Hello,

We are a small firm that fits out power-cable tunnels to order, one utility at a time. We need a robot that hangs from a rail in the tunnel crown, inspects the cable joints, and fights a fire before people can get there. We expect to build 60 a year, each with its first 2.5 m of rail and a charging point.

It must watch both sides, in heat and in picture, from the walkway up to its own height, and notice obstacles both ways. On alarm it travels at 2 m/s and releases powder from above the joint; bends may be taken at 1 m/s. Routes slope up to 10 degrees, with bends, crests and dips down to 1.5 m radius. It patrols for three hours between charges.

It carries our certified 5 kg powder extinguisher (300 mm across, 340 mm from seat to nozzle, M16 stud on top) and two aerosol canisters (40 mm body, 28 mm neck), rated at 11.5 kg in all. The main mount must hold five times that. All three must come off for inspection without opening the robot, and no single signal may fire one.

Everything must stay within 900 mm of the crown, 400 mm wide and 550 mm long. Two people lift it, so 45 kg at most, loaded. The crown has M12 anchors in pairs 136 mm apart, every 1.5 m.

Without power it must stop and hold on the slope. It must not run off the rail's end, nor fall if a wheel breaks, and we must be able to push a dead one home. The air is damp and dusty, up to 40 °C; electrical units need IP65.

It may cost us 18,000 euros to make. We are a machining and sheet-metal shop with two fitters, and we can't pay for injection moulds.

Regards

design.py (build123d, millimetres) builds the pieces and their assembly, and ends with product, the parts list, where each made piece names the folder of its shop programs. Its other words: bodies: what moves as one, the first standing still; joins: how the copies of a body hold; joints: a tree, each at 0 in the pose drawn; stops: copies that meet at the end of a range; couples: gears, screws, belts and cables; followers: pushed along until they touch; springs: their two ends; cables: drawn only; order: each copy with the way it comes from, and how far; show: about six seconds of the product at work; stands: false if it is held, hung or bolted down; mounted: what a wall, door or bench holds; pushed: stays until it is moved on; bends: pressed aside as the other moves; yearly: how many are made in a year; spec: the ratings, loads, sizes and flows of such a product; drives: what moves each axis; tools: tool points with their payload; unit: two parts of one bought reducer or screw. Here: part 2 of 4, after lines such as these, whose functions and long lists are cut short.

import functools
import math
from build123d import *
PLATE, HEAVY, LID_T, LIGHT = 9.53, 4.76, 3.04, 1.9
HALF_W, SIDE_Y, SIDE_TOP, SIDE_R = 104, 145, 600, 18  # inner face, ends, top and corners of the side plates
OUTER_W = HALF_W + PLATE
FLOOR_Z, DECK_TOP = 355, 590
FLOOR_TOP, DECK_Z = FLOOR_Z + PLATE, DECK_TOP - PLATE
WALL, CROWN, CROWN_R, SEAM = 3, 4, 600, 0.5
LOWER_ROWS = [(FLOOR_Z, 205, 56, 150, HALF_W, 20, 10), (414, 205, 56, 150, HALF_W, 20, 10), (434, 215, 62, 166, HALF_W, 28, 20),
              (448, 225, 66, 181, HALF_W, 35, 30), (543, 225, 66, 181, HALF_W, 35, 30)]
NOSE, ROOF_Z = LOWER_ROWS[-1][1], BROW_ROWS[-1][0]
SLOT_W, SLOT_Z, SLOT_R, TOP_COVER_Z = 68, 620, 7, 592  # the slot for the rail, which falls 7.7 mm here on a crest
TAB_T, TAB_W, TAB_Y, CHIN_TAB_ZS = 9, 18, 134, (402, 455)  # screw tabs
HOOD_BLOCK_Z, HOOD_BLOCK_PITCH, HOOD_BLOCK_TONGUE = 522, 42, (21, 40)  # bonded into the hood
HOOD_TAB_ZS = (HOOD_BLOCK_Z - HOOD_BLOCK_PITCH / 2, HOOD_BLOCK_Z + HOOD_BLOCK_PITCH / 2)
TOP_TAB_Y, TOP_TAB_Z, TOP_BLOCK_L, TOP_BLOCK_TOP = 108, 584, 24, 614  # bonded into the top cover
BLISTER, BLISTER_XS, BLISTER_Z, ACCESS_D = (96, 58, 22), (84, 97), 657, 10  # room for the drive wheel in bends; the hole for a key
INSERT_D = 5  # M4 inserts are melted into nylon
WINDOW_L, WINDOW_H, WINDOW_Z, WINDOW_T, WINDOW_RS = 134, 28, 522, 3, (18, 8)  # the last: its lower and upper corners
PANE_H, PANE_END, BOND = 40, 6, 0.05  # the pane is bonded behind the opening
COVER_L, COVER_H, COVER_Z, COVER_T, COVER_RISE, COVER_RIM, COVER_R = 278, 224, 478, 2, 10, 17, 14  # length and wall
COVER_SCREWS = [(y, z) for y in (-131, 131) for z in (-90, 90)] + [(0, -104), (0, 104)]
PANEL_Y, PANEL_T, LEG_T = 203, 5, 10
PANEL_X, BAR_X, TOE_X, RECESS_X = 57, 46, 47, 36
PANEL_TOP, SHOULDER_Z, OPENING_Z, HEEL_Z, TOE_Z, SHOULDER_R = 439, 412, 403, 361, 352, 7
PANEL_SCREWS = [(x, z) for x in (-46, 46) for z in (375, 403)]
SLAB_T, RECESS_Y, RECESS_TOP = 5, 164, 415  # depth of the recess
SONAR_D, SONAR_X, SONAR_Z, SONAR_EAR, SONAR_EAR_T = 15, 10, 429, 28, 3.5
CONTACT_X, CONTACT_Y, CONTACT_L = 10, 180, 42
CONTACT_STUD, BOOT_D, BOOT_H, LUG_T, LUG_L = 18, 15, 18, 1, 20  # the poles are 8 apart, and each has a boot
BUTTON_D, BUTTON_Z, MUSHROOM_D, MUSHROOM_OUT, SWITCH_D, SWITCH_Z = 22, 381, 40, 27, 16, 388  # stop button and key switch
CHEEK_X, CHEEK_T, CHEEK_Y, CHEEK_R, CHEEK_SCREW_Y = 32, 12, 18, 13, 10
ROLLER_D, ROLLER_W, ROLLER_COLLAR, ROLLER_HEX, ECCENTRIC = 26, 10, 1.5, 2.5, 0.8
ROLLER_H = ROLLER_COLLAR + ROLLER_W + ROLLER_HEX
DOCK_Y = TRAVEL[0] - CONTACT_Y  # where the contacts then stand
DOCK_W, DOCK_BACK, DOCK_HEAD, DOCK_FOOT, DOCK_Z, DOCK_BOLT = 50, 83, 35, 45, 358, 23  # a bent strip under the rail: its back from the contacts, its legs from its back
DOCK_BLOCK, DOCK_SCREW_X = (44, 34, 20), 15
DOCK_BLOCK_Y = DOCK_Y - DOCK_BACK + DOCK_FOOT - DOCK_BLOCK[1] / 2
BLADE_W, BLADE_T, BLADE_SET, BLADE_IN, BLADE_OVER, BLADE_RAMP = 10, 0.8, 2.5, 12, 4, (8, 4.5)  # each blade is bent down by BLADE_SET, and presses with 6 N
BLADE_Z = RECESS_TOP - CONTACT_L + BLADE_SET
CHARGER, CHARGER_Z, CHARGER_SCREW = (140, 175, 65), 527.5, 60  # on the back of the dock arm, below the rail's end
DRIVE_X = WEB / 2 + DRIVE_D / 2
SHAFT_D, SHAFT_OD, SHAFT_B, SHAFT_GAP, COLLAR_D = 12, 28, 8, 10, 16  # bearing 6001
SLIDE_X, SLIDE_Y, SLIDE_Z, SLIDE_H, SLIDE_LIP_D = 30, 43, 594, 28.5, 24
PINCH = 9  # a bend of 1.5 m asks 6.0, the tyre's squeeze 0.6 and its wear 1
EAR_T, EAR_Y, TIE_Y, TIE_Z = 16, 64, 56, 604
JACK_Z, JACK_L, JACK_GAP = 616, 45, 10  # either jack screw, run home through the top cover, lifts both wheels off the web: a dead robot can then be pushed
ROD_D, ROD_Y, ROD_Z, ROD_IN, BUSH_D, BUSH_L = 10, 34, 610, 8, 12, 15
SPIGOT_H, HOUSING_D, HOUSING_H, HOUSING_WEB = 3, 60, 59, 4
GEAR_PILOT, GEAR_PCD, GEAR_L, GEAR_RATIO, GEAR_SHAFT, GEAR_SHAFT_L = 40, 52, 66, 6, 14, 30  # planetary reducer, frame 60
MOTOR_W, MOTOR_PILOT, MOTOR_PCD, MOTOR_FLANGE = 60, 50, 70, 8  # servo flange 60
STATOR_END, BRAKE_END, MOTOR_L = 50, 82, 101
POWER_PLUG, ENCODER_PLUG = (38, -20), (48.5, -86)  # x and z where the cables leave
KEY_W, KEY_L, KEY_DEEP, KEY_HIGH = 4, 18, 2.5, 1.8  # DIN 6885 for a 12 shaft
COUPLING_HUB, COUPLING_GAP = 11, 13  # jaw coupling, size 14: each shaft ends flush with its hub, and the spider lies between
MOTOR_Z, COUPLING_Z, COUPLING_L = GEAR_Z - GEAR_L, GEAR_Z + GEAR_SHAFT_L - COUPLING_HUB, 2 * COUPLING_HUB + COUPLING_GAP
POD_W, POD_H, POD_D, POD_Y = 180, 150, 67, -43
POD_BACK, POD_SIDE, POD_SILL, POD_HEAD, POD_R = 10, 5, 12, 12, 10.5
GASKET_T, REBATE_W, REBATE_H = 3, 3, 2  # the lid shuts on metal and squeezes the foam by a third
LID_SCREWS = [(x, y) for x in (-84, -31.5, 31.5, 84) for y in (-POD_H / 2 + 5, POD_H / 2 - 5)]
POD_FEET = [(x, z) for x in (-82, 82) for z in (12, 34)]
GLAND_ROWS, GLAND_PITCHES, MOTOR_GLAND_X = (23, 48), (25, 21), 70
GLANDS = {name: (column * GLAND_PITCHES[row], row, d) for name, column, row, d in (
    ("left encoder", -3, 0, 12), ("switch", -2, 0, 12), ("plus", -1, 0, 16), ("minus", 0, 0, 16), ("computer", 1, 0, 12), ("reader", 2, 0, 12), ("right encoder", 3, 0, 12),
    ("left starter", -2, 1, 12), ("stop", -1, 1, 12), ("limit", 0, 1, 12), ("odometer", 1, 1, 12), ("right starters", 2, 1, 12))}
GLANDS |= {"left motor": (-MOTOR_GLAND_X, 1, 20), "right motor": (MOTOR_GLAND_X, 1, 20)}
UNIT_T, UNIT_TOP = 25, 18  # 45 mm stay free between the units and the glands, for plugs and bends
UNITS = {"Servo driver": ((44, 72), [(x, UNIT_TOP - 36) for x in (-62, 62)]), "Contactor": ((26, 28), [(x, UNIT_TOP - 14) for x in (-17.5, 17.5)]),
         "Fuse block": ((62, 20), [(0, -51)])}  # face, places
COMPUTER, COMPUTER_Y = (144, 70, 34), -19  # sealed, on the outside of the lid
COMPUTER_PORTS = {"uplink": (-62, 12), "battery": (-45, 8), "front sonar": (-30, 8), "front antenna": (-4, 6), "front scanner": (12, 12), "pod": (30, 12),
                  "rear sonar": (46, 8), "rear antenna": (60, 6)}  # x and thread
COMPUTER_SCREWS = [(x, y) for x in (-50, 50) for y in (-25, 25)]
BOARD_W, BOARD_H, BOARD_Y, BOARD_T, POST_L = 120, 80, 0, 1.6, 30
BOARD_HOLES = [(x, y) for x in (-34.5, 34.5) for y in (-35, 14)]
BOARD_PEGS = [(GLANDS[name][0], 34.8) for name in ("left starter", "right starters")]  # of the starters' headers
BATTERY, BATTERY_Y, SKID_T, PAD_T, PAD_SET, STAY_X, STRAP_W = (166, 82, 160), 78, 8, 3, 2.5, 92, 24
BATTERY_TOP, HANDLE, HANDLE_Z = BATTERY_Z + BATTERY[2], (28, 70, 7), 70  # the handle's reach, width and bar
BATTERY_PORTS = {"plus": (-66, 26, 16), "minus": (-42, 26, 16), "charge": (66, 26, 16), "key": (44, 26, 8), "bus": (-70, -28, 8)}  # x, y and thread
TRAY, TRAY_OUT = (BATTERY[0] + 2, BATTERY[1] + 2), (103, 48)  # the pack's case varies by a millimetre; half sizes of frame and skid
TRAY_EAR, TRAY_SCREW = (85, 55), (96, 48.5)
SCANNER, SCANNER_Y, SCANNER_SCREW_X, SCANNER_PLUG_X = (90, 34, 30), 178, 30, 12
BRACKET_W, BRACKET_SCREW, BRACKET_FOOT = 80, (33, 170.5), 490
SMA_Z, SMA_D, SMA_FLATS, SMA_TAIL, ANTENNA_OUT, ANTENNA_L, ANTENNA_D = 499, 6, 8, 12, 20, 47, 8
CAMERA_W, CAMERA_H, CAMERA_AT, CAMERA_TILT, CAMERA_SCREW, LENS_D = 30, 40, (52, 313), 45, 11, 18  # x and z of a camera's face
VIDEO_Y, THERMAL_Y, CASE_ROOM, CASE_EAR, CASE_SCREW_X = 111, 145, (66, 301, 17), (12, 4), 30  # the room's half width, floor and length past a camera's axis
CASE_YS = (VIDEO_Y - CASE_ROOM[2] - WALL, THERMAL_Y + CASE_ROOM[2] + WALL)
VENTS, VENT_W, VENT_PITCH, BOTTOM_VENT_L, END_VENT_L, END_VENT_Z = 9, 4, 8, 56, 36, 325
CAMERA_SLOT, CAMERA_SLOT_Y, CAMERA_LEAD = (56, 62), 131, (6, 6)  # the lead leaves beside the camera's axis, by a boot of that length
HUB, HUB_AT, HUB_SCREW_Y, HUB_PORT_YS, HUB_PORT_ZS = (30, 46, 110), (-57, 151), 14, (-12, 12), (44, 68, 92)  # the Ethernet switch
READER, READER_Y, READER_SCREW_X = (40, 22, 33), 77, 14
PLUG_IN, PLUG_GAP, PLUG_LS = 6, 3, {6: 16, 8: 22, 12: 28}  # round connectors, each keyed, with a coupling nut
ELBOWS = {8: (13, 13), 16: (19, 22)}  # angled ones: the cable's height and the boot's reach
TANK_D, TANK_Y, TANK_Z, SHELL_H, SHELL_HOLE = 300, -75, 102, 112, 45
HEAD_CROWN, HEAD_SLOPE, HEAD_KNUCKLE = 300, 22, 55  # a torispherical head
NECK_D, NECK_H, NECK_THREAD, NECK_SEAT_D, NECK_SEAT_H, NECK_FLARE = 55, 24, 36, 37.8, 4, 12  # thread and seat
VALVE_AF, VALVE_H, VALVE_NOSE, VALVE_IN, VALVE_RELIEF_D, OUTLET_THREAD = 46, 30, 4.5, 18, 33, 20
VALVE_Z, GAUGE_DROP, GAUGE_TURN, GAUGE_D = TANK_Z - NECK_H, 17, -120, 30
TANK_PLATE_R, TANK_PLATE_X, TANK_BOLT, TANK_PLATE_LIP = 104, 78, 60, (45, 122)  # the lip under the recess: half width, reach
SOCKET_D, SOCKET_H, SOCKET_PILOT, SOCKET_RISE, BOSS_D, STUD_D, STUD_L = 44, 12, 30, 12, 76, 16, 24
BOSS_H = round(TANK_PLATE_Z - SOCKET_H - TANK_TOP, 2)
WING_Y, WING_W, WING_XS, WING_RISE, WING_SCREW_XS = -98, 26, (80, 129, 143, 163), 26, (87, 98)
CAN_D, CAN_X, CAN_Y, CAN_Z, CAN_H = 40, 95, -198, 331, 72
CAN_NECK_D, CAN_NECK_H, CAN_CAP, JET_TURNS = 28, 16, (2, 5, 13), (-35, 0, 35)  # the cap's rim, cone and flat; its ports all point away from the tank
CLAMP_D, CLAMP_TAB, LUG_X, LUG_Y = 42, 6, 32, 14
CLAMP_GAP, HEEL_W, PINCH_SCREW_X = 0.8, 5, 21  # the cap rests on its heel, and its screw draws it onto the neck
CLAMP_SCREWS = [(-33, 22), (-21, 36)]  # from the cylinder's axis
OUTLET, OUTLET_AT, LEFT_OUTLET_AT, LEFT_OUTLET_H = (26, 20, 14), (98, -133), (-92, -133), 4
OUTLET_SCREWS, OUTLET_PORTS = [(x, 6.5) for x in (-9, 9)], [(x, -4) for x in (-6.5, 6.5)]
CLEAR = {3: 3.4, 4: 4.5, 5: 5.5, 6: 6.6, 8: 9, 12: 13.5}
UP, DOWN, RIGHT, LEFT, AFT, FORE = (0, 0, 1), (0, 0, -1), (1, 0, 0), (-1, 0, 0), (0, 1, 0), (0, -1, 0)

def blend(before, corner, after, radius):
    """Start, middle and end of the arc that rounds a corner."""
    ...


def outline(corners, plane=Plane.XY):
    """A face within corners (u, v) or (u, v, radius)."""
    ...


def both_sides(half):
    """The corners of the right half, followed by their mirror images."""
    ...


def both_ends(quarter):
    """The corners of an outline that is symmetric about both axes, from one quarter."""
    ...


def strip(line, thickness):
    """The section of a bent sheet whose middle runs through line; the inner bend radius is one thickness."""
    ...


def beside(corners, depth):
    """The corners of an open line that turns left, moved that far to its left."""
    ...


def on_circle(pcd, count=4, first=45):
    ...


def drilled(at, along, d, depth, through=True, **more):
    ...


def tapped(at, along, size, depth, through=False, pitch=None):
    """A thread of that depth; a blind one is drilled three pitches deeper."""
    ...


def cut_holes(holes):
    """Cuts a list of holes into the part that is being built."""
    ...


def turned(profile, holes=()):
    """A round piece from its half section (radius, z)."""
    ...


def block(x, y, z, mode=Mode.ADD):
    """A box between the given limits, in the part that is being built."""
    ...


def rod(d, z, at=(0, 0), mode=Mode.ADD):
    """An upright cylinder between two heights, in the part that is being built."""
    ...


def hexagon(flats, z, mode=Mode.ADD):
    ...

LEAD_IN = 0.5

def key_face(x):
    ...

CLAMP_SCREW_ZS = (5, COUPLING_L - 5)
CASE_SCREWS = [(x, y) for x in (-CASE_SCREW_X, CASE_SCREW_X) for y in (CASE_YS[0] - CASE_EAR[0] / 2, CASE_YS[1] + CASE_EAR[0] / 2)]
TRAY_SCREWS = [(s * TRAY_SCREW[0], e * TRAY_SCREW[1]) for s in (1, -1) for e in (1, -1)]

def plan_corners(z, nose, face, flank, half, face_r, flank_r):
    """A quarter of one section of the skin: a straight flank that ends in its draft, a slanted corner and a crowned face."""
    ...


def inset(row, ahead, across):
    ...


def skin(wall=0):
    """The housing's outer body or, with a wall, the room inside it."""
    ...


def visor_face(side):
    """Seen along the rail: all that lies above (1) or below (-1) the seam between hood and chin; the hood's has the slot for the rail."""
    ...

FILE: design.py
def make_hood_block():
    """Its tongue is bonded to the hood's flank, and its bar reaches behind the side plate."""
    reach, high = HOOD_BLOCK_TONGUE
    with BuildPart() as part:
        block((-TAB_T, 0), (TAB_Y - SIDE_Y - reach, 0), (-high / 2, high / 2))
        add(Pos(-HALF_W - BOND, TAB_Y, -HOOD_BLOCK_Z) * skin(WALL), mode=Mode.INTERSECT)
        extrude(outline(both_ends([(SIDE_Y - TAB_Y, HOOD_BLOCK_PITCH / 2 + TAB_W / 2, 4)]), Plane.YZ), TAB_T, dir=LEFT)
        cut_holes([drilled((0, 0, z - HOOD_BLOCK_Z), LEFT, INSERT_D, TAB_T) for z in HOOD_TAB_ZS])
    return part.part


def pane_line():
    """Corners of the hood's inner face behind the window, from end to end, with their radii."""
    _, flank, face, apex = [(x, -y, r) for x, y, r in plan_corners(*inset(LOWER_ROWS[-1], WALL, WALL))]
    a, b, c = (Vector(x, y) for x, y, _ in (apex, face, flank))
    end = blend(a, b, c, face[2])[2] + (c - b).normalized() * PANE_END
    right = [face, (end.X, end.Y, 0)]
    return [(-x, y, r) for x, y, r in reversed(right)] + [apex] + right


def make_window():
    with BuildPart() as part:
        extrude(outline(beside(pane_line(), BOND) + beside(pane_line(), BOND + WINDOW_T)[::-1], Plane.XY.offset(WINDOW_Z)), PANE_H / 2, both=True)
    return part.part


def chin():
    """The dark lower end cover, with the seat of the sensor panel and tabs that reach behind the side plates."""
    with BuildPart() as part:
        add(skin())
        extrude(visor_face(-1), NOSE, dir=FORE, mode=Mode.INTERSECT)
        add(skin(WALL), mode=Mode.SUBTRACT)
        block((-PANEL_X, PANEL_X), (-PANEL_Y, SLAB_T - PANEL_Y), (FLOOR_Z, PANEL_TOP + 4))
        seat = [(PANEL_X + SEAM, FLOOR_Z), (PANEL_X + SEAM, SHOULDER_Z + SEAM), (BAR_X + SEAM, SHOULDER_Z + SEAM, SHOULDER_R - SEAM), (BAR_X + SEAM, PANEL_TOP + 20)]
        extrude(outline(both_sides(seat), Plane.XZ.offset(PANEL_Y)), NOSE - PANEL_Y, dir=FORE, mode=Mode.SUBTRACT)
        for side in (1, -1):
            for z in CHIN_TAB_ZS:
                block((side * (HALF_W - TAB_T), side * HALF_W), (-SIDE_Y - SEAM, TAB_W / 2 - TAB_Y), (z - TAB_W / 2, z + TAB_W / 2))
                block((side * (HALF_W - TAB_T), side * (HALF_W - 1.5)), (-SIDE_Y - 4, -SIDE_Y), (z - TAB_W / 2, z + TAB_W / 2))
        cut_holes([drilled((s * HALF_W, -TAB_Y, z), (-s, 0, 0), INSERT_D, TAB_T) for s in (1, -1) for z in CHIN_TAB_ZS]
                  + [drilled((x, -PANEL_Y, z), AFT, CLEAR[3], SLAB_T) for x, z in PANEL_SCREWS]
                  + [drilled((s * x, -PANEL_Y, SONAR_Z), AFT, d, SLAB_T) for s in (1, -1) for x, d in ((SONAR_X, SONAR_D + 0.6), (SONAR_EAR, 4))])
    return part.part


def make_front_chin():
    with BuildPart() as part:
        add(chin())
        block((-RECESS_X - WALL, RECESS_X + WALL), (-PANEL_Y, SLAB_T - RECESS_Y), (FLOOR_Z, RECESS_TOP + WALL))
        block((-RECESS_X, RECESS_X), (-NOSE, -RECESS_Y), (FLOOR_Z, RECESS_TOP), Mode.SUBTRACT)
        cut_holes([drilled((x, -CONTACT_Y, RECESS_TOP), UP, CLEAR[6], WALL) for x in (-CONTACT_X, CONTACT_X)])
    return part.part


def switch_seat():
    """The middle of a slanted corner of the chin, facing out."""
    flank, face = (Vector(-x, -y, SWITCH_Z) for x, y, _ in plan_corners(*LOWER_ROWS[0])[1:3])
    return Plane((flank + face) / 2, x_dir=flank - face, z_dir=(face - flank).cross(Vector(UP)))


def make_rear_chin():
    with BuildPart() as part:
        add(chin())
        with BuildSketch(switch_seat().offset(-1)):
            Circle(SWITCH_D - 2)
        extrude(amount=1 - SLAB_T)
        cut_holes([drilled((0, -PANEL_Y, BUTTON_Z), AFT, BUTTON_D + 0.4, SLAB_T),
                   drilled(switch_seat().offset(1).origin, -switch_seat().z_dir, SWITCH_D + 0.4, SLAB_T + 2)])
    return part.part


def blister(wall=0):
    """The inside of the swelling over the drive wheel, or with a wall its outside."""
    grow = 2 * wall / math.cos(math.radians(30))
    with BuildPart() as part:
        with BuildSketch(Plane.YZ.offset(BLISTER_XS[0])):
            with Locations((0, BLISTER_Z)):
                RectangleRounded(BLISTER[0] + grow, BLISTER[1] + grow, BLISTER[2] + grow / 2)
        extrude(amount=BLISTER_XS[1] - BLISTER_XS[0] + wall, taper=30)
        fillet(part.edges().group_by(Axis.X)[-1], 3 + wall)
    return part.part


ACCESS_HOLE = drilled((HALF_W, -TIE_Y, JACK_Z), LEFT, ACCESS_D, 12)


def make_top_cover():
    with BuildPart() as part:
        add([skin(), blister(WALL)])
        block((SLOT_W / 2, OUTER_W), (-SIDE_Y, SIDE_Y), (TOP_COVER_Z, ROOF_Z + 1), Mode.INTERSECT)
        add([skin(WALL), blister()], mode=Mode.SUBTRACT)
        cut_holes([ACCESS_HOLE])
    return part.part


def make_top_cover_block():
    """Its upper part is bonded to the top cover's flank, and its foot reaches behind the side plate."""
    xs, ys, foot = (HALF_W - TAB_T - 3, HALF_W), (-TOP_BLOCK_L / 2, TOP_BLOCK_L / 2), TOP_TAB_Z - TAB_W / 2
    with BuildPart() as part:
        block(xs, ys, (foot, TOP_BLOCK_TOP))
        add(Pos(-BOND, 0, 0) * skin(WALL), mode=Mode.INTERSECT)
        block(xs, ys, (foot, TOP_COVER_Z - SEAM))
        cut_holes([drilled((HALF_W, 0, TOP_TAB_Z), LEFT, INSERT_D, TAB_T + 3)])
    return part.part


def cover_form(skin_t=0):
    """The inside of the side cover's raised panel with sloping edges, or with its thickness its outside."""
    lean = skin_t * math.tan(math.radians(20))
    foot = (COVER_L - 2 * COVER_RIM + 2 * lean, COVER_H - 2 * COVER_RIM + 2 * lean)
    with BuildPart() as part:
        with BuildSketch(Plane.XY.offset(skin_t)):
            RectangleRounded(*foot, 28 + lean)
        extrude(amount=COVER_RISE, taper=50)
        fillet(part.edges().group_by(Axis.Z)[-1], 8 + skin_t)
    return part.part


COVER_HOLES = [drilled((x, y, COVER_T), DOWN, CLEAR[4], COVER_T) for x, y in COVER_SCREWS]
COVER_CORNERS = both_ends([(COVER_L / 2, COVER_H / 2, COVER_R)])


def make_side_cover():
    with BuildPart() as part:
        extrude(outline(COVER_CORNERS), COVER_T, dir=UP)
        add(cover_form(COVER_T))
        add(cover_form(), mode=Mode.SUBTRACT)
        cut_holes(COVER_HOLES)
    return part.part


PANEL_CORNERS = [(x, z - OPENING_Z, r) for x, z, r in both_sides([(RECESS_X, OPENING_Z, 3.5), (RECESS_X, TOE_Z, 3), (TOE_X, TOE_Z, 2), (TOE_X, HEEL_Z, 3.5),
        (PANEL_X, HEEL_Z, 1),
                                                                  (PANEL_X, SHOULDER_Z, 3), (BAR_X, SHOULDER_Z, SHOULDER_R), (BAR_X, PANEL_TOP, 1)])]
PANEL_HOLES = ([drilled((x, SONAR_Z - OPENING_Z, PANEL_T), DOWN, SONAR_D + 1, PANEL_T) for x in (-SONAR_X, SONAR_X)]
               + [tapped((x, z - OPENING_Z, 0), UP, 3, 6) for x, z in PANEL_SCREWS])
LEG_TOP = SHOULDER_Z - OPENING_Z


def make_sensor_panel():
    with BuildPart() as part:
        extrude(outline(PANEL_CORNERS), LEG_T, dir=UP)
        block((-RECESS_X, RECESS_X), (-PANEL_X, PANEL_X), (PANEL_T, LEG_T), Mode.SUBTRACT)
        block((-PANEL_X, PANEL_X), (LEG_TOP, PANEL_X), (PANEL_T, LEG_T), Mode.SUBTRACT)
        cut_holes(PANEL_HOLES)
    return part.part



POD_CORNERS = both_ends([(POD_W / 2, POD_H / 2, 4)])


def pod_room(more=0):
    """The outline of the pod's inside, or one that much larger all round."""
    x = POD_W / 2 - POD_SIDE + more
    return outline(both_sides([(x, POD_SILL - POD_H / 2 - more, POD_R + more), (x, POD_H / 2 - POD_HEAD + more, POD_R + more)]))


def unit_screws(face):
    return [(k * (face[0] / 2 - 4), k * (face[1] / 2 - 4)) for k in (-1, 1)]


UNIT_SCREWS = [(x + u, y + v) for face, places in UNITS.values() for x, y in places for u, v in unit_screws(face)]
POD_HOLES = ([tapped((x, y, POD_D), DOWN, 4, 9) for x, y in LID_SCREWS]
             + [tapped((x, y, POD_BACK), DOWN, 3, 6) for x, y in UNIT_SCREWS + [(x, y + BOARD_Y) for x, y in BOARD_HOLES]]  # blind, so that the pod stays tight
             + [tapped((x, -POD_H / 2, z), AFT, 5, 7.8) for x, z in POD_FEET]
             + [tapped((x, POD_H / 2, GLAND_ROWS[row]), FORE, d, POD_HEAD + 6, True, 1.5) for x, row, d in GLANDS.values()])


def make_pod():
    with BuildPart() as part:
        extrude(outline(POD_CORNERS), POD_D, dir=UP)
        extrude(Pos(0, 0, POD_BACK) * pod_room(), POD_D, dir=UP, mode=Mode.SUBTRACT)
        extrude(Pos(0, 0, POD_D) * pod_room(REBATE_W), REBATE_H, dir=DOWN, mode=Mode.SUBTRACT)
        cut_holes(POD_HOLES)
    return part.part


def lid_face():
    with BuildSketch() as sketch:
        add(outline(POD_CORNERS))
        with Locations(LID_SCREWS + [(x, y + COMPUTER_Y) for x, y in COMPUTER_SCREWS]):
            Circle(CLEAR[4] / 2, mode=Mode.SUBTRACT)
    return sketch.sketch


def make_pod_lid():
    with BuildPart() as part:
        extrude(lid_face(), LID_T, dir=UP)
    return part.part


def make_pod_gasket():
    with BuildPart() as part:
        extrude(pod_room(REBATE_W - 0.2), GASKET_T, dir=UP)
        extrude(pod_room(-0.5), GASKET_T, dir=UP, mode=Mode.SUBTRACT)
    return part.part


def make_release_board():
    with BuildPart() as part:
        with BuildSketch():
            Rectangle(BOARD_W, BOARD_H)
            with Locations(BOARD_HOLES):
                Circle(1.6, mode=Mode.SUBTRACT)
            with Locations(BOARD_PEGS):
                Circle(1.5, mode=Mode.SUBTRACT)
        extrude(amount=BOARD_T)
    return part.part


TRAY_CORNERS = both_ends([(TRAY_EAR[0], TRAY_OUT[1], 3), (TRAY_EAR[0], TRAY_EAR[1], 3), (TRAY_OUT[0], TRAY_EAR[1], 3)][::-1])


def tray_holes(d):
    with Locations(TRAY_SCREWS):
        Circle(d / 2, mode=Mode.SUBTRACT)
    with Locations((-STAY_X, 0), (STAY_X, 0)):
        Circle(4.5, mode=Mode.SUBTRACT)


def make_battery_pad():
    """The skid on which the pack slides, level with the window's sill."""
    with BuildPart() as part:
        with BuildSketch():
            add(outline(TRAY_CORNERS))
            tray_holes(6)
        extrude(amount=SKID_T)
    return part.part


def make_strap_pad():
    with BuildPart() as part:
        with BuildSketch():
            RectangleRounded(BATTERY[0], STRAP_W, 6)
        extrude(amount=PAD_T)
    return part.part


def make_battery_frame():
    """Two guides and a back stop, open toward the right window."""
    x, y = TRAY[0] / 2, TRAY[1] / 2
    with BuildPart() as part:
        with BuildSketch():
            add(outline(TRAY_CORNERS))
            add(outline([(-x, -y, 3), (TRAY_OUT[0] - 4, -y), (TRAY_OUT[0] + 4, -y - 4), (TRAY_OUT[0] + 4, y + 4), (TRAY_OUT[0] - 4, y), (-x, y, 3)]), mode=Mode.SUBTRACT)
            tray_holes(CLEAR[4])
        extrude(amount=HEAVY)
    return part.part


STRAP_CORNERS, STRAP_HOLES = both_ends([(STAY_X + 10, STRAP_W / 2, 6)]), [tapped((x, 0, 0), UP, 6, PLATE, True) for x in (-STAY_X, STAY_X)]


def make_battery_strap():
    with BuildPart() as part:
        extrude(outline(STRAP_CORNERS), PLATE, dir=UP)
        cut_holes(STRAP_HOLES)
    return part.part


def camera_place(side, y):
    """A camera's face on the inside of its housing; it looks along -z of this place."""
    return Pos(0, y, 0) * Rot(0, 0, 90 - 90 * side) * Pos(CAMERA_AT[0], 0, CAMERA_AT[1]) * Rot(0, -CAMERA_TILT, 0)


def case_section(wall, y):
    x, z, slope = CASE_ROOM[0] + wall, CASE_ROOM[1] - wall, math.tan(math.radians(CAMERA_TILT))
    face_x = CAMERA_AT[0] + wall / math.sin(math.radians(CAMERA_TILT))
    corners = [(face_x + (z - CAMERA_AT[1]) / slope, z, 2 + wall), (x, CAMERA_AT[1] + (x - face_x) * slope, 2 + wall), (x, FLOOR_Z, 0)]
    return outline(both_sides(corners), Plane.XZ.offset(-y))


def make_camera_housing():
    length, spots = CASE_YS[1] - CASE_YS[0], [(0, 0, LENS_D + 0.6)] + [(k * CAMERA_SCREW, k * CAMERA_SCREW, CLEAR[3]) for k in (-1, 1)]
    with BuildPart() as part:
        extrude(case_section(WALL, CASE_YS[0]), length, dir=AFT)
        ears = both_ends([(CASE_SCREW_X + 8, length / 2 + CASE_EAR[0], 6)])
        extrude(outline(ears, Plane((0, sum(CASE_YS) / 2, FLOOR_Z))), CASE_EAR[1], dir=DOWN)
        extrude(case_section(0, CASE_YS[0] + WALL), length - 2 * WALL, dir=AFT, mode=Mode.SUBTRACT)
        for place in (camera_place(side, y) for side in (1, -1) for y in (VIDEO_Y, THERMAL_Y)):
            cut_holes([drilled((place * Pos(u, v, 1)).position, -Plane(place).z_dir, d, WALL + 2) for u, v, d in spots])
        cut_holes([drilled((x, y, FLOOR_Z), DOWN, CLEAR[4], CASE_EAR[1]) for x, y in CASE_SCREWS])
        bottom = Plane((0, sum(CASE_YS) / 2, CASE_ROOM[1]), x_dir=RIGHT, z_dir=DOWN)
        end = Plane((0, CASE_YS[0], END_VENT_Z), x_dir=RIGHT, z_dir=AFT)
        for face, vent_l, depth in ((bottom, BOTTOM_VENT_L, WALL), (end, END_VENT_L, length)):
            with BuildSketch(face):
                with GridLocations(VENT_PITCH, 0, VENTS, 1):
                    SlotOverall(vent_l, VENT_W, rotation=90)
            extrude(amount=depth, mode=Mode.SUBTRACT)
    return part.part


BRACKET_DROP, BRACKET_REACH = DECK_Z - WINDOW_Z, SCANNER_Y - BRACKET_SCREW[1]
BRACKET_LINE = [(BRACKET_REACH + 6, -LIGHT / 2), (LIGHT / 2, -LIGHT / 2), (LIGHT / 2, BRACKET_FOOT - DECK_Z)]
BRACKET_HOLES = ([drilled((BRACKET_REACH, y, 0), DOWN, CLEAR[4], LIGHT) for y in (-BRACKET_SCREW[0], BRACKET_SCREW[0])]
                 + [drilled((0, y, -BRACKET_DROP), RIGHT, d, LIGHT) for y, d in ((-SCANNER_SCREW_X, CLEAR[4]), (SCANNER_SCREW_X, CLEAR[4]), (-SCANNER_PLUG_X, 16))]
                 + [drilled((0, 0, SMA_Z - DECK_Z), RIGHT, 6.5, LIGHT)])  # the last is for an SMA bulkhead jack


def make_scanner_bracket():
    with BuildPart() as part:
        extrude(strip(BRACKET_LINE, LIGHT), BRACKET_W / 2, both=True)
        cut_holes(BRACKET_HOLES)
    return part.part


# ---------------------------------------------------------------- extinguishers and their mounts

def head_corners(depth):
    """A head's contour at that depth under its outside, from the axis to the tank's middle."""
    r = HEAD_CROWN * math.tan(math.radians(HEAD_SLOPE / 2)) + 1
    knuckle = (TANK_D / 2, (TANK_D / 2 - r) * math.tan(math.radians(HEAD_SLOPE)), HEAD_KNUCKLE)
    return beside([(0, 0, 0), (r, 0, HEAD_CROWN), knuckle, (TANK_D / 2, SHELL_H, 0)], depth)


@functools.cache
def tank_body(depth=0):
    head = head_corners(depth)[:-1]
    return turned(head + [(r, 2 * SHELL_H - z, radius) for r, z, radius in reversed(head)])


def tank_shell():
    with BuildPart() as part:
        add(tank_body())
        add(tank_body(LIGHT), mode=Mode.SUBTRACT)
        rod(SHELL_HOLE, (-1, SHELL_H), mode=Mode.SUBTRACT)
    return part.part


FLARE_R = NECK_D / 2 + NECK_FLARE
NECK_PROFILE = [(NECK_SEAT_D / 2 + LEAD_IN, 0), (NECK_D / 2 - 2, 0), (NECK_D / 2, 2), (NECK_D / 2, NECK_H - 1, NECK_FLARE - 3), (FLARE_R, NECK_H + 1), (FLARE_R, NECK_H + 4),
                (NECK_THREAD / 2, NECK_H + 4), (NECK_THREAD / 2, NECK_SEAT_H), (NECK_SEAT_D / 2, NECK_SEAT_H), (NECK_SEAT_D / 2, LEAD_IN)]
STUD_RELIEF = 4
BOSS_PROFILE = [(0, -4), (BOSS_D / 2, -4), (BOSS_D / 2, 3), (SOCKET_D / 2 - 2, BOSS_H), (STUD_D / 2 - 1.5, BOSS_H),
                (STUD_D / 2 - 1.5, BOSS_H + STUD_RELIEF),
                (STUD_D / 2, BOSS_H + STUD_RELIEF), (STUD_D / 2, BOSS_H + STUD_L - 1.5), (STUD_D / 2 - 1.5, BOSS_H + STUD_L), (0, BOSS_H + STUD_L)]
SOCKET_PROFILE = [(STUD_D / 2, 0), (SOCKET_D / 2 - 1, 0), (SOCKET_D / 2, 1), (SOCKET_D / 2, SOCKET_H), (SOCKET_PILOT / 2 - 0.15, SOCKET_H),
                  (SOCKET_PILOT / 2 - 0.15, SOCKET_H + SOCKET_RISE - 1),
                  (SOCKET_PILOT / 2 - 1.15, SOCKET_H + SOCKET_RISE), (STUD_D / 2, SOCKET_H + SOCKET_RISE)]
LOCK_Z = 7
SOCKET_HOLES = [tapped((0, SOCKET_D / 2, LOCK_Z), FORE, 5, (SOCKET_D - STUD_D) / 2 + 1, True)]
VALVE_BORE, OUTLET_DEPTH = OUTLET_THREAD - 1.5, 16
VALVE_PROFILE = [(OUTLET_THREAD / 2, -VALVE_H - VALVE_NOSE), (15, -VALVE_H - VALVE_NOSE), (16, 1 - VALVE_H - VALVE_NOSE), (16, -VALVE_H), (VALVE_AF / 2 - 1, -VALVE_H),
                 (VALVE_AF / 2 + 5, 3.5 - VALVE_H),
                 (VALVE_AF / 2 + 5, 0), (VALVE_RELIEF_D / 2, 0), (VALVE_RELIEF_D / 2, NECK_SEAT_H), (NECK_THREAD / 2, NECK_SEAT_H), (NECK_THREAD / 2, VALVE_IN - 1.2),
                 (NECK_THREAD / 2 - 1.2, VALVE_IN),
                 (NECK_THREAD / 2 - 3, VALVE_IN), (VALVE_BORE / 2, 2), (VALVE_BORE / 2, OUTLET_DEPTH - VALVE_H - VALVE_NOSE),
                 (OUTLET_THREAD / 2, OUTLET_DEPTH - VALVE_H - VALVE_NOSE)]
# Ports M10 x 1 for the gauge and, behind, for the charging valve
VALVE_PORTS = [dict(tapped((0, s * VALVE_AF / 2, -GAUGE_DROP), (0, -s, 0), 10, 10, pitch=1), depth=VALVE_AF / 2 - 7) for s in (1, -1)]


def tank_fitting(profile, z):
    """A turned piece whose flange follows the shell, to which it is welded; z: where its origin stands."""
    with BuildPart() as part:
        revolve(outline(profile, Plane.XZ), Axis.Z)
        add(Pos(0, 0, TANK_Z - z) * tank_body(), mode=Mode.SUBTRACT)
    return part.part


def make_tank_socket():
    return turned(SOCKET_PROFILE, SOCKET_HOLES)


def valve_body():
    with BuildPart() as part:
        hexagon(VALVE_AF, (-VALVE_H - VALVE_NOSE, VALVE_IN))
        revolve(outline(VALVE_PROFILE, Plane.XZ), Axis.Z, mode=Mode.INTERSECT)
        cut_holes(VALVE_PORTS)
    return part.part


def make_tank_plate():
    with BuildPart() as part:
        with BuildSketch() as sketch:
            Circle(TANK_PLATE_R)
            Rectangle(2 * TANK_PLATE_X, 3 * TANK_PLATE_R, mode=Mode.INTERSECT)
            fillet(sketch.vertices().filter_by(lambda v: abs(v.Y) > 1), 10)
            add(outline(both_sides([(TANK_PLATE_LIP[0], -TANK_PLATE_LIP[1], 4), (TANK_PLATE_LIP[0], 0)])))
            Circle(SOCKET_PILOT / 2, mode=Mode.SUBTRACT)
            with GridLocations(2 * TANK_BOLT, 2 * TANK_BOLT, 2, 2):
                Circle(CLEAR[8] / 2, mode=Mode.SUBTRACT)
        extrude(amount=HEAVY)
    return part.part


WING_LINE = [(x, z - HEAVY / 2) for x, z in zip(WING_XS, (0, 0, WING_RISE, WING_RISE))]
WING_HOLES = [drilled((x, 0, 0), DOWN, CLEAR[5], HEAVY) for x in WING_SCREW_XS]


def make_side_bracket():
    with BuildPart() as part:
        extrude(strip(WING_LINE, HEAVY), WING_W / 2, both=True)
        cut_holes(WING_HOLES)
    return part.part


CLAMP_H, CLAMP_RELIEF_D = FLOOR_Z - CAN_Z, CAN_D + 4
SADDLE_BACK = [(0, CLAMP_D / 2, 0), (-12, 26, 8), (-LUG_X, 14, 5)]
SADDLE_TAB = [(0, CLAMP_D / 2, 0), (-6, 24, 5), (-19, 46, 6), (-44, 21, 6), (-LUG_X, 9, 5)]  # under the floor


def saddle_face(back, side=1):
    """The rear half of the clamp, with the lug on its inner side."""
    with BuildSketch() as sketch:
        Circle(CLAMP_D / 2)
        Rectangle(CLAMP_D, CLAMP_D, align=(Align.CENTER, Align.MAX), mode=Mode.SUBTRACT)
        add(outline([(side * x, y, r) for x, y, r in [(-LUG_X, 0, 0), (0, 0, 0), *back]][::side]))
        Circle(CAN_NECK_D / 2, mode=Mode.SUBTRACT)
    return sketch.sketch.face()

def clamp_holes(side):
    return ([drilled((side * x, y, CLAMP_H - CLAMP_TAB), UP, CLEAR[4], CLAMP_TAB) for x, y in CLAMP_SCREWS]
            + [tapped((-side * PINCH_SCREW_X, 0, CAN_NECK_H / 2), AFT, 4, 12)])


def make_right_cylinder_clamp():
    with BuildPart() as part:
        extrude(saddle_face(SADDLE_BACK), CLAMP_H, dir=UP)
        extrude(Pos(0, 0, CLAMP_H) * saddle_face(SADDLE_TAB), CLAMP_TAB, dir=DOWN)
        rod(CLAMP_RELIEF_D, (CAN_NECK_H, CLAMP_H), mode=Mode.SUBTRACT)
        cut_holes(clamp_holes(1))
    return part.part


def clamp_cap_face():
    with BuildSketch() as sketch:
        Circle(CLAMP_D / 2)
        with Locations((0, -CLAMP_GAP)):
            Rectangle(2 * CLAMP_D, CLAMP_D, align=(Align.CENTER, Align.MIN), mode=Mode.SUBTRACT)
        add(outline([(-LUG_X, -LUG_Y, 4), (0, -LUG_Y), (0, -CLAMP_GAP), (HEEL_W + 3 - LUG_X, -CLAMP_GAP, 5), (HEEL_W - LUG_X, 0), (-LUG_X, 0)]))
        fillet(sketch.vertices().filter_by(lambda v: abs(v.Y + LUG_Y) < 0.01).sort_by(Axis.X)[-1], 3.5)
        Circle(CAN_NECK_D / 2, mode=Mode.SUBTRACT)
    return sketch.sketch.face()


CAP_HOLES = [drilled((-PINCH_SCREW_X, -LUG_Y, 0), AFT, CLEAR[4], LUG_Y)]


def make_clamp_cap():
    """The front half of either clamp. With its one screw out, the cylinder leaves forward, clear of the tank."""
    with BuildPart() as part:
        extrude(clamp_cap_face(), CAN_NECK_H / 2, both=True)
        cut_holes(CAP_HOLES)
    return part.part


def make_left_cylinder_clamp():
    with BuildPart() as part:
        add(make_right_cylinder_clamp())
        mirror(about=Plane.YZ, mode=Mode.REPLACE)
    return part.part


# ---------------------------------------------------------------- standard parts

CAP_HEAD, HEX_KEY = {3: 5.5, 4: 7, 5: 8.5, 6: 10, 8: 13}, {3: 2, 4: 2.5, 5: 3, 6: 4, 8: 5}
BUTTON_HEAD, FLAT_HEAD = {3: (5.7, 1.65), 4: (7.6, 2.2), 5: (9.5, 2.75), 6: (10.5, 3.3), 8: (14, 4.4)}, {4: 8.96, 5: 11.2}
NUTS = {"ISO4032 M6": (10, 5.2, 0), "ISO4035 M6": (10, 3.2, 0), "ISO7040 M6": (10, 5.2, 7), "ISO7040 M8": (13, 6.8, 9.2), "ISO7040 M12": (18, 10.8, 14.4)}
LARGE_WASHER = "large washer ISO 7093, 6.4 x 18 x 1.6"
WASHERS = {"ISO7089 M6": (12, 6.4, 1.6), "ISO7089 M8": (16, 8.4, 1.6), "ISO7089 M12": (24, 13, 2.5)}


@functools.cache
def screw(standard, d, length):
    """Cap (ISO4762), button (ISO7380), countersunk (ISO10642) or set screw (ISO4026), with its key socket."""
    r, tip = d / 2, [(0, -length), (d / 2 - 0.4, -length), (d / 2, 0.4 - length)]
    if standard == "ISO4762":
        head = [(r, 0), (CAP_HEAD[d] / 2, 0), (CAP_HEAD[d] / 2, 0.9 * d), (CAP_HEAD[d] / 2 - 0.1 * d, d), (0, d)]
    elif standard == "ISO7380":
        wide, high = BUTTON_HEAD[d]
        head = [(r, 0), (wide / 2, 0), (wide / 2, 0.2 * high), (0.38 * wide, 0.7 * high), (0.24 * wide, high), (0, high)]
    elif standard == "ISO10642":
        head = [(r, r - FLAT_HEAD[d] / 2), (FLAT_HEAD[d] / 2, 0), (0, 0)]
    else:
        head = [(r, 0), (0, 0)]
    with BuildPart() as part:
        revolve(outline(tip + head, Plane.XZ), Axis.Z)
        with BuildSketch(Plane.XY.offset(head[-1][1])):
            RegularPolygon(HEX_KEY[d] / (2.4 if standard == "ISO4026" else 2), 6, major_radius=False)
        extrude(amount=-0.4 * d, mode=Mode.SUBTRACT)
    return part.part


def nut(name, d):
    flats, high, collar = NUTS[name]
    with BuildPart() as part:
        hexagon(flats, (0, high))
        if collar:
            rod(0.92 * flats, (high, collar))
        rod(d, (0, max(high, collar)), mode=Mode.SUBTRACT)
    return part.part


def ring(outer, bore, length, z=0):
    return turned([(bore / 2, z), (outer / 2, z), (outer / 2, z + length), (bore / 2, z + length)])


def panel_nut(d, flats, high=3):
    with BuildPart() as part:
        hexagon(flats, (0, high))
        rod(d, (0, high), mode=Mode.SUBTRACT)
    return part.part


def cable_saddle():
    """Its back lies on x = 0, and its top is closed by the chassis plate."""
    with BuildPart() as part:
        extrude(outline([(0, 0), (-2, 0), (-2, -17), (-20.5, -17), (-20.5, 0), (-22, 0), (-22, -19), (-2, -19), (-2, -28), (0, -28)], Plane.XZ), 6, both=True)
    return part.part


def large_washer():
    return ring(18, 6.4, 1.6)


def pin(d, length, z=0):
    return turned([(0, z), (d / 2 - 0.4, z), (d / 2, z + 0.4), (d / 2, z + length - 0.4), (d / 2 - 0.4, z + length), (0, z + length)])


def gland(d):
    """A cable gland with its thread toward -z."""
    with BuildPart() as part:
        rod(d, (-8, 6))
        hexagon(d + 3, (0, 3.5))
        revolve(outline([(0, 5.5), (d / 2 + 2.4, 5.5), (d / 2 + 2.4, 0.75 * d + 8), (d / 2, 0.75 * d + 13), (0, 0.75 * d + 13)], Plane.XZ), Axis.Z)
        rod(d - 6, (-8, 26), mode=Mode.SUBTRACT)
    return part.part


def motor_gland():
    """A low brass gland M20, 24 across flats."""
    with BuildPart() as part:
        revolve(outline([(0, -8), (10, -8), (10, 18), (11.5, 18), (11.5, 20), (9, 23), (0, 23)], Plane.XZ), Axis.Z)
        hexagon(24, (0, 4))
        hexagon(24, (7, 18))
        rod(14, (-8, 23), mode=Mode.SUBTRACT)
    return part.part


def o_ring(bore, cord):
    with BuildPart() as part:
        Torus((bore + cord) / 2, cord / 2)
    return part.part


def circlip(groove, thick, inside):
    with BuildPart() as part:
        rod(groove, (0, thick))
        rod(inside, (0, thick), (0.5, 0), Mode.SUBTRACT)
        block((0, groove), (-3.5, 3.5), (0, thick), Mode.SUBTRACT)
    return part.part


def shaft_key():
    with BuildPart() as part:
        with BuildSketch(key_face(SHAFT_D / 2 - KEY_DEEP)):
            SlotOverall(KEY_L, KEY_W)
        extrude(amount=KEY_W)
    return part.part



def roller_stud(bore):
    """The eccentric hub, plain or tapped: a spanner turns it about its screw, which then clamps it."""
    top = ROLLER_COLLAR + ROLLER_W
    with BuildPart() as part:
        revolve(outline([(0, 0), (7, 0), (7, ROLLER_COLLAR - 0.1), (5.97, ROLLER_COLLAR - 0.1), (5.97, top - 1.4), (7, top - 1.4), (7, top + 0.2), (0, top + 0.2)],
                        Plane.XZ), Axis.Z)
        hexagon(12, (top, ROLLER_H))
        rod(bore, (0, ROLLER_H), (ECCENTRIC, 0), Mode.SUBTRACT)
    return part.part


def roller_ring():
    top = ROLLER_COLLAR + ROLLER_W
    return turned([(6, ROLLER_COLLAR), (ROLLER_D / 2, ROLLER_COLLAR, 0.8), (ROLLER_D / 2, top, 0.8), (7.3, top), (7.3, top - 1.5), (6, top - 1.5)])


def odometer_head():
    with BuildPart() as part:
        rod(8, (-CHEEK_T - 1.5, 18))
        hexagon(10, (0, 4))
    return part.part


CLAMP_OFFSET, CLAMP_SEAT, COUPLING_TURN, SUN_CLAMP_Z = 11, 3, -27, -55


def clamp_thread(z):
    return tapped((0, CLAMP_OFFSET, z), LEFT, 4, 12, True)


def slit_hub(z, slit):
    """Slits a hub and gives it the seat and thread of a clamping screw."""
    block((-0.5, 0.5), (0, 20), slit, Mode.SUBTRACT)
    cut_holes([clamp_thread(z), drilled((0, CLAMP_OFFSET, z), RIGHT, CLEAR[4], CLAMP_SEAT), drilled((CLAMP_SEAT, CLAMP_OFFSET, z), RIGHT, 7.4, 14)])


def coupling():
    with BuildPart() as part:
        upper = COUPLING_L - COUPLING_HUB
        revolve(outline([(GEAR_SHAFT / 2, 0), (15, 0), (15, COUPLING_HUB), (14, COUPLING_HUB), (14, upper), (15, upper), (15, COUPLING_L), (SHAFT_D / 2, COUPLING_L),
                         (SHAFT_D / 2, upper - 1), (5, upper - 1), (5, COUPLING_HUB + 1), (GEAR_SHAFT / 2, COUPLING_HUB + 1)], Plane.XZ), Axis.Z)
        for z, slit in zip(CLAMP_SCREW_ZS, ((0, 15), (COUPLING_L - 15, COUPLING_L))):
            slit_hub(z, slit)
    return part.part


COLLAR_L, COLLAR_THREAD = 2 * (DRIVE_X - SLIDE_X - PINCH), tapped((11, 0, 0), LEFT, 4, 7, True)


def stop_collar():
    return turned([(ROD_D / 2 + 0.01, -COLLAR_L / 2), (11, -COLLAR_L / 2), (11, COLLAR_L / 2), (ROD_D / 2 + 0.01, COLLAR_L / 2)], [COLLAR_THREAD])


GEAR_THREADS = [tapped((x, y, 0), DOWN, 5, 12) for x, y in on_circle(GEAR_PCD)] + [tapped((x, y, -GEAR_L), UP, 4, 10) for x, y in on_circle(MOTOR_PCD)]
MOTOR_SHAFT_L = 30


def reducer_case():
    with BuildPart() as part:
        rod(HOUSING_D, (18 - GEAR_L, 0))
        rod(GEAR_PILOT, (0, 3))
        extrude(outline(both_ends([(MOTOR_W / 2, MOTOR_W / 2, 4)]), Plane.XY.offset(-GEAR_L)), 18, dir=UP)
        revolve(outline([(0, 3), (10.03, 3), (10.03, -14), (20, -14), (20, -38), (13.03, -38), (13.03, -48), (17, -48), (17, 3.5 - GEAR_L),
                         (MOTOR_PILOT / 2, 3.5 - GEAR_L),
                         (MOTOR_PILOT / 2, -GEAR_L), (0, -GEAR_L)], Plane.XZ), Axis.Z, mode=Mode.SUBTRACT)
        cut_holes(GEAR_THREADS + [drilled((0, CLAMP_OFFSET, SUN_CLAMP_Z), RIGHT, 8, MOTOR_W / 2)])
    return part.part


def reducer_carrier():
    return turned([(0, GEAR_SHAFT_L), (GEAR_SHAFT / 2, GEAR_SHAFT_L), (GEAR_SHAFT / 2, 3), (10, 3), (10, -14.1), (19.9, -14.1), (19.9, -34), (4.1, -34), (4.1, -20),
                   (0, -20)])


def reducer_sun():
    socket = MOTOR_SHAFT_L - GEAR_L
    with BuildPart() as part:
        revolve(outline([(0, -20.1), (4, -20.1), (4, -34.1), (16, -34.1), (16, -37.9), (13, -37.9), (13, -49), (15, -49), (15, 5 - GEAR_L), (GEAR_SHAFT / 2, 5 - GEAR_L),
                         (GEAR_SHAFT / 2, socket), (0, socket)], Plane.XZ), Axis.Z)
        slit_hub(SUN_CLAMP_Z, (-GEAR_L, socket - 3))
    return part.part


def motor_section(z):
    with BuildSketch(Plane.XY.offset(z)) as sketch:
        Rectangle(MOTOR_W, MOTOR_W)
        with Locations(on_circle(MOTOR_PCD + 8)):
            Rectangle(18, 18, mode=Mode.SUBTRACT)
    return sketch.sketch


def motor_stator():
    with BuildPart() as part:
        extrude(outline(both_ends([(MOTOR_W / 2, MOTOR_W / 2, 4)])), MOTOR_FLANGE, dir=DOWN)
        rod(MOTOR_PILOT, (0, 3))
        extrude(motor_section(-STATOR_END), STATOR_END - MOTOR_FLANGE, dir=UP)
        block((MOTOR_W / 2, POWER_PLUG[0] + 7), (-9, 9), (POWER_PLUG[1] - 22, POWER_PLUG[1]))
        rod(GEAR_SHAFT + 0.06, (-STATOR_END, 3), mode=Mode.SUBTRACT)
        rod(31, (4 - STATOR_END, -12), mode=Mode.SUBTRACT)
        cut_holes([drilled((x, y, 0), DOWN, CLEAR[4], MOTOR_FLANGE) for x, y in on_circle(MOTOR_PCD)])
    return part.part


def motor_rotor():
    r = GEAR_SHAFT / 2
    return turned([(0, MOTOR_SHAFT_L), (r, MOTOR_SHAFT_L), (r, -12.1), (15, -12.1), (15, 4.1 - STATOR_END), (r, 4.1 - STATOR_END), (r, -72), (20, -72), (20, -76),
                   (4, -76), (4, 6 - MOTOR_L), (0, 6 - MOTOR_L)])


def motor_brake():
    with BuildPart() as part:
        extrude(motor_section(-BRAKE_END), BRAKE_END - STATOR_END, dir=UP)
        rod(GEAR_SHAFT + 0.6, (-BRAKE_END, -STATOR_END), mode=Mode.SUBTRACT)
        rod(42, (-76.3, -71.7), mode=Mode.SUBTRACT)
    return part.part


def motor_encoder():
    with BuildPart() as part:
        rod(MOTOR_W - 6, (-MOTOR_L, -BRAKE_END))
        block((20, ENCODER_PLUG[0] + 3.5), (-7, 7), (ENCODER_PLUG[1] - 13, ENCODER_PLUG[1]))
        rod(9, (5 - MOTOR_L, -BRAKE_END), mode=Mode.SUBTRACT)
    return part.part


def pod_unit(name):
    face = UNITS[name][0]
    with BuildPart() as part:
        extrude(outline(both_ends([(face[0] / 2, face[1] / 2, 2)])), UNIT_T, dir=UP)
        cut_holes([drilled((x, y, 0), UP, CLEAR[3], UNIT_T) for x, y in unit_screws(face)])
    return part.part


POST_THREAD = 5


def board_post():
    with BuildPart() as part:
        hexagon(5.5, (0, POST_L))
        rod(3, (-POST_THREAD, 0))
        rod(3, (POST_L - 8, POST_L), mode=Mode.SUBTRACT)
    return part.part


def antenna():
    """An angled stub; its coupling nut is toward -z, and its whip hangs toward -y."""
    r = ANTENNA_D / 2
    with BuildPart() as part:
        revolve(outline([(0, PLUG_IN), (SMA_D / 2, PLUG_IN), (SMA_D / 2, 0), (r + 0.5, 0), (r + 0.5, ANTENNA_OUT + r + 1, 2), (0, ANTENNA_OUT + r + 1)], Plane.XZ), Axis.Z)
        with BuildSketch(Plane.XZ):
            with Locations((0, ANTENNA_OUT)):
                Circle(r)
        extrude(amount=ANTENNA_L)
    return part.part


SMA_NUT_H, SMA_NOSE = 2, 10.5


def antenna_jack():
    """Its flange lies behind z = 0, where the coaxial lead is crimped on."""
    with BuildPart() as part:
        rod(SMA_D, (0, SMA_NOSE))
        hexagon(SMA_FLATS, (-2, 0))
        rod(4.5, (-SMA_TAIL, -2))
    return part.part


def plug(d):
    """A straight moulded plug; its coupling nut is toward -z, and takes a socket of that thread."""
    r, length = d / 2, PLUG_LS[d]
    return turned([(0, PLUG_IN), (r, PLUG_IN), (r, 0), (r + 1.2, 0), (r + 1.2, 9), (r + 0.5, 9), (r + 0.5, length - 8), (r - 1.5, length), (0, length)])


def elbow_plug(d):
    """An angled plug whose cable leaves toward -y."""
    r, (high, reach) = d / 2, ELBOWS[d]
    with BuildPart() as part:
        revolve(outline([(0, PLUG_IN), (r, PLUG_IN), (r, 0), (1.25 * r, 0), (1.25 * r, 9), (r + 0.5, 9), (r + 0.5, high + r, r / 2), (0, high + r)], Plane.XZ), Axis.Z)
        with BuildSketch(Plane.XZ):
            with Locations((0, high)):
                Circle(0.8 * r)
        extrude(amount=reach)
    return part.part


def plug_pitch(d):
    return 0.75 if d == SMA_D else 1


def socket(at, way, d, key=RIGHT):
    """A round socket on a unit: where it stands, the way it points, its thread, and the side of its key."""
    return dict(at=at, way=way, d=d, pitch=plug_pitch(d), key=key)


def add_sockets(sockets):
    add([Solid.make_cylinder(s["d"] / 2, PLUG_GAP + PLUG_IN, Plane(s["at"], z_dir=s["way"])) for s in sockets])


COMPUTER_THREADS = [tapped((x, y, 0), UP, 4, 8) for x, y in COMPUTER_SCREWS]
COMPUTER_SOCKETS = {name: socket((x, COMPUTER[1] / 2, COMPUTER[2] / 2), AFT, d) for name, (x, d) in COMPUTER_PORTS.items()}
BATTERY_SOCKETS = {name: socket((x, y, BATTERY[2]), UP, d) for name, (x, y, d) in BATTERY_PORTS.items()}
SCANNER_SOCKETS, READER_SOCKETS = [socket((SCANNER_PLUG_X, 0, 0), AFT, 12)], [socket((0, 0, 0), DOWN, 8, FORE)]
SONAR_SOCKETS = [socket((-14, -12, 7), FORE, 8, LEFT)]
HUB_THREADS = [tapped((0, y, 0), UP, 5, 9) for y in (-HUB_SCREW_Y, HUB_SCREW_Y)]
HUB_SOCKETS = [socket((HUB[0] / 2, y, z), RIGHT, 12, AFT) for z in HUB_PORT_ZS for y in HUB_PORT_YS][:5]  # four cameras and the rear scanner
HUB_SOCKETS += [socket((0, y, HUB[2]), UP, 12) for y in HUB_PORT_YS]  # supply and uplink
OUTLET_SOCKETS = [socket((x, y, -OUTLET[2]), DOWN, 8, key) for (x, y), key in zip(OUTLET_PORTS, (LEFT, RIGHT))]  # right cylinder, tank
LEFT_OUTLET_SOCKETS = [socket((0, 0, -LEFT_OUTLET_H), DOWN, 8, LEFT)]
DOCK_THREADS = [tapped((x, 0, 0), UP, 5, 10) for x in (-DOCK_SCREW_X, DOCK_SCREW_X)]
DOCK_SOCKETS = [socket((0, 0, DOCK_BLOCK[2]), UP, 16, AFT)]  # for the charger's lead
CHARGER_THREADS = [tapped((0, y, 0), UP, 5, 10) for y in (-CHARGER_SCREW, CHARGER_SCREW)]


def computer():
    with BuildPart() as part:
        extrude(outline(both_ends([(COMPUTER[0] / 2, COMPUTER[1] / 2, 3)])), COMPUTER[2], dir=UP)
        for x in range(-64, 65, 8):
            block((x - 2, x + 2), (-COMPUTER[1] / 2, COMPUTER[1] / 2), (COMPUTER[2] - 6, COMPUTER[2]), Mode.SUBTRACT)
        add_sockets(COMPUTER_SOCKETS.values())
        cut_holes(COMPUTER_THREADS)
    return part.part


def ethernet_switch():
    with BuildPart() as part:
        extrude(outline(both_ends([(HUB[0] / 2, HUB[1] / 2, 3)])), HUB[2], dir=UP)
        add_sockets(HUB_SOCKETS)
        cut_holes(HUB_THREADS)
    return part.part


BLADE_SEATS = [Pos(x, DOCK_BLOCK[1] / 2, BLADE_Z - DOCK_Z - HEAVY) * Rot(0, 0, 90) for x in (-CONTACT_X, CONTACT_X)]


def dock_block():
    with BuildPart() as part:
        extrude(outline(both_ends([(DOCK_BLOCK[0] / 2, DOCK_BLOCK[1] / 2, 3)])), DOCK_BLOCK[2], dir=UP)
        add_sockets(DOCK_SOCKETS)
        add([seat * dock_blade() for seat in BLADE_SEATS], mode=Mode.SUBTRACT)
        cut_holes(DOCK_THREADS)
    return part.part


def dock_blade():
    """Its bent tail is moulded into the block. It stands out along +x, and its tip slopes down to lead the contact on."""
    flat = DOCK_Y + BLADE_OVER - DOCK_BLOCK_Y - DOCK_BLOCK[1] / 2
    line = [(-BLADE_IN, -BLADE_IN / 2), (-BLADE_IN, 0), (flat, 0), (flat + BLADE_RAMP[0], -BLADE_RAMP[1])]
    with BuildPart() as part:
        extrude(strip([(x, z - BLADE_T / 2) for x, z in line], BLADE_T), BLADE_W / 2, both=True)
    return part.part


def charger():
    with BuildPart() as part:
        extrude(outline(both_ends([(CHARGER[0] / 2, CHARGER[1] / 2, 6)])), CHARGER[2], dir=UP)
        cut_holes(CHARGER_THREADS)
    return part.part


def battery():
    reach, wide, bar = HANDLE
    with BuildPart() as part:
        extrude(outline(both_ends([(BATTERY[0] / 2, BATTERY[1] / 2, 6)])), BATTERY[2], dir=UP)
        with BuildSketch(Plane((BATTERY[0] / 2, 0, HANDLE_Z))):
            RectangleRounded(2 * reach, wide, 12)
            RectangleRounded(2 * (reach - bar), wide - 2 * bar, 5, mode=Mode.SUBTRACT)
        extrude(amount=12)
        add_sockets(BATTERY_SOCKETS.values())
    return part.part


SCANNER_THREADS = [tapped((x, 0, 0), FORE, 4, 8) for x in (-SCANNER_SCREW_X, SCANNER_SCREW_X)]
CAMERA_THREADS = [tapped((k * CAMERA_SCREW, k * CAMERA_SCREW, 0), UP, 3, 6) for k in (-1, 1)]
READER_THREADS = [tapped((x, 0, 0), UP, 3, 8) for x in (-READER_SCREW_X, READER_SCREW_X)]


def scanner():
    with BuildPart() as part:
        extrude(outline(both_sides([(SCANNER[0] / 2, -SCANNER[1], 8), (SCANNER[0] / 2, 0)]), Plane.XY.offset(-SCANNER[2] / 2)), SCANNER[2], dir=UP)
        with BuildSketch(Plane.XZ.offset(SCANNER[1])):
            Circle(LENS_D / 2)
        extrude(amount=4)
        add_sockets(SCANNER_SOCKETS)
        cut_holes(SCANNER_THREADS)
    return part.part


def sonar():
    with BuildPart() as part:
        block((-21, 21), (-9, 9), (0, 9))
        block((-SONAR_EAR - 4, SONAR_EAR + 4), (-4.5, 4.5), (0, SONAR_EAR_T))
        for x in (-SONAR_X, SONAR_X):
            rod(SONAR_D - 1, (0.6 - SLAB_T - PANEL_T, 0), (x, 0))
        x, y, z = SONAR_SOCKETS[0]["at"]
        block((x - 5, x + 5), (y, -8), (z - 5, z + 5))
        add_sockets(SONAR_SOCKETS)
        cut_holes([drilled((x, 0, 0), UP, CLEAR[3], SONAR_EAR_T) for x in (-SONAR_EAR, SONAR_EAR)])
    return part.part


def camera():
    with BuildPart() as part:
        extrude(outline(both_ends([(CAMERA_W / 2, CAMERA_W / 2, 2)])), CAMERA_H, dir=UP)
        revolve(outline([(0, 0), (LENS_D / 2, 0), (LENS_D / 2, -WALL - 4), (7, -WALL - 4), (6, -WALL - 3), (0, -WALL - 5)], Plane.XZ), Axis.Z)
        rod(8, (CAMERA_H, CAMERA_H + CAMERA_LEAD[1]), (0, CAMERA_LEAD[0]))
        cut_holes(CAMERA_THREADS)
    return part.part


def reader():
    with BuildPart() as part:
        extrude(outline(both_ends([(READER[0] / 2, READER[1] / 2, 4)])), READER[2], dir=UP)
        add_sockets(READER_SOCKETS)
        cut_holes(READER_THREADS)
    return part.part


def charging_contact():
    coils = [p for k in range(5) for p in ((5.5, -5 - 4.5 * k), (7, -6 - 4.5 * k), (7, -7.5 - 4.5 * k), (5.5, -8.5 - 4.5 * k))]
    return turned([(0, CONTACT_STUD), (3, CONTACT_STUD), (3, 0), (7, 0), (7, -4), *coils, (4, -28), (4, 8 - CONTACT_L), (6.5, 8 - CONTACT_L), (6.5, -CONTACT_L, 4), (0, -CONTACT_L)])


def contact_lug():
    with BuildPart() as part:
        rod(11, (0, LUG_T))
        block((0, LUG_L), (-2.5, 2.5), (0, LUG_T))
        block((9, LUG_L), (-2.5, 2.5), (0, 5))
        rod(6.4, (0, LUG_T), mode=Mode.SUBTRACT)
    return part.part


def contact_boot():
    """It is stretched over the terminal, and covers the lug as far as the wire's insulation."""
    with BuildPart() as part:
        revolve(outline([(0, 0), (BOOT_D / 2, 0), (BOOT_D / 2, BOOT_H, 3), (0, BOOT_H)], Plane.XZ), Axis.Z)
        block((0, LUG_L + 4), (-4, 4), (0, 11.5))
        rod(11.8, (0, BOOT_H - 1.5), mode=Mode.SUBTRACT)
        block((0, LUG_L + 4), (-2.6, 2.6), (0, 10), Mode.SUBTRACT)
    return part.part


SWITCH_L = 30


def stop_button():
    r, head = BUTTON_D / 2, MUSHROOM_D / 2
    return turned([(0, -SWITCH_L), (r, -SWITCH_L), (r, 0), (r + 4, 0), (r + 4, 6), (r - 2, 6), (r - 2, MUSHROOM_OUT - 11), (head, MUSHROOM_OUT - 11),
                   (head, MUSHROOM_OUT, 6), (0, MUSHROOM_OUT)])


def key_switch():
    with BuildPart() as part:
        revolve(outline([(0, -SWITCH_L), (8, -SWITCH_L), (8, 0), (10, 0), (9, 4), (0, 4)], Plane.XZ), Axis.Z)
        block((-1, 1), (-4, 4), (4, 10))
        block((-1, 1), (-9, 9), (10, 24))
    return part.part


def release_socket():
    with BuildPart() as part:
        extrude(outline(both_ends([(OUTLET[0] / 2, OUTLET[1] / 2, 1.5)])), OUTLET[2], dir=DOWN)
        add_sockets(OUTLET_SOCKETS)
        cut_holes([drilled((x, y, 0), DOWN, CLEAR[3], OUTLET[2]) for x, y in OUTLET_SCREWS])
    return part.part


def left_release_socket():
    with BuildPart() as part:
        rod(10, (0, 8))
        hexagon(13, (-LEFT_OUTLET_H, 0))
        add_sockets(LEFT_OUTLET_SOCKETS)
    return part.part


BRUSH_L = 250
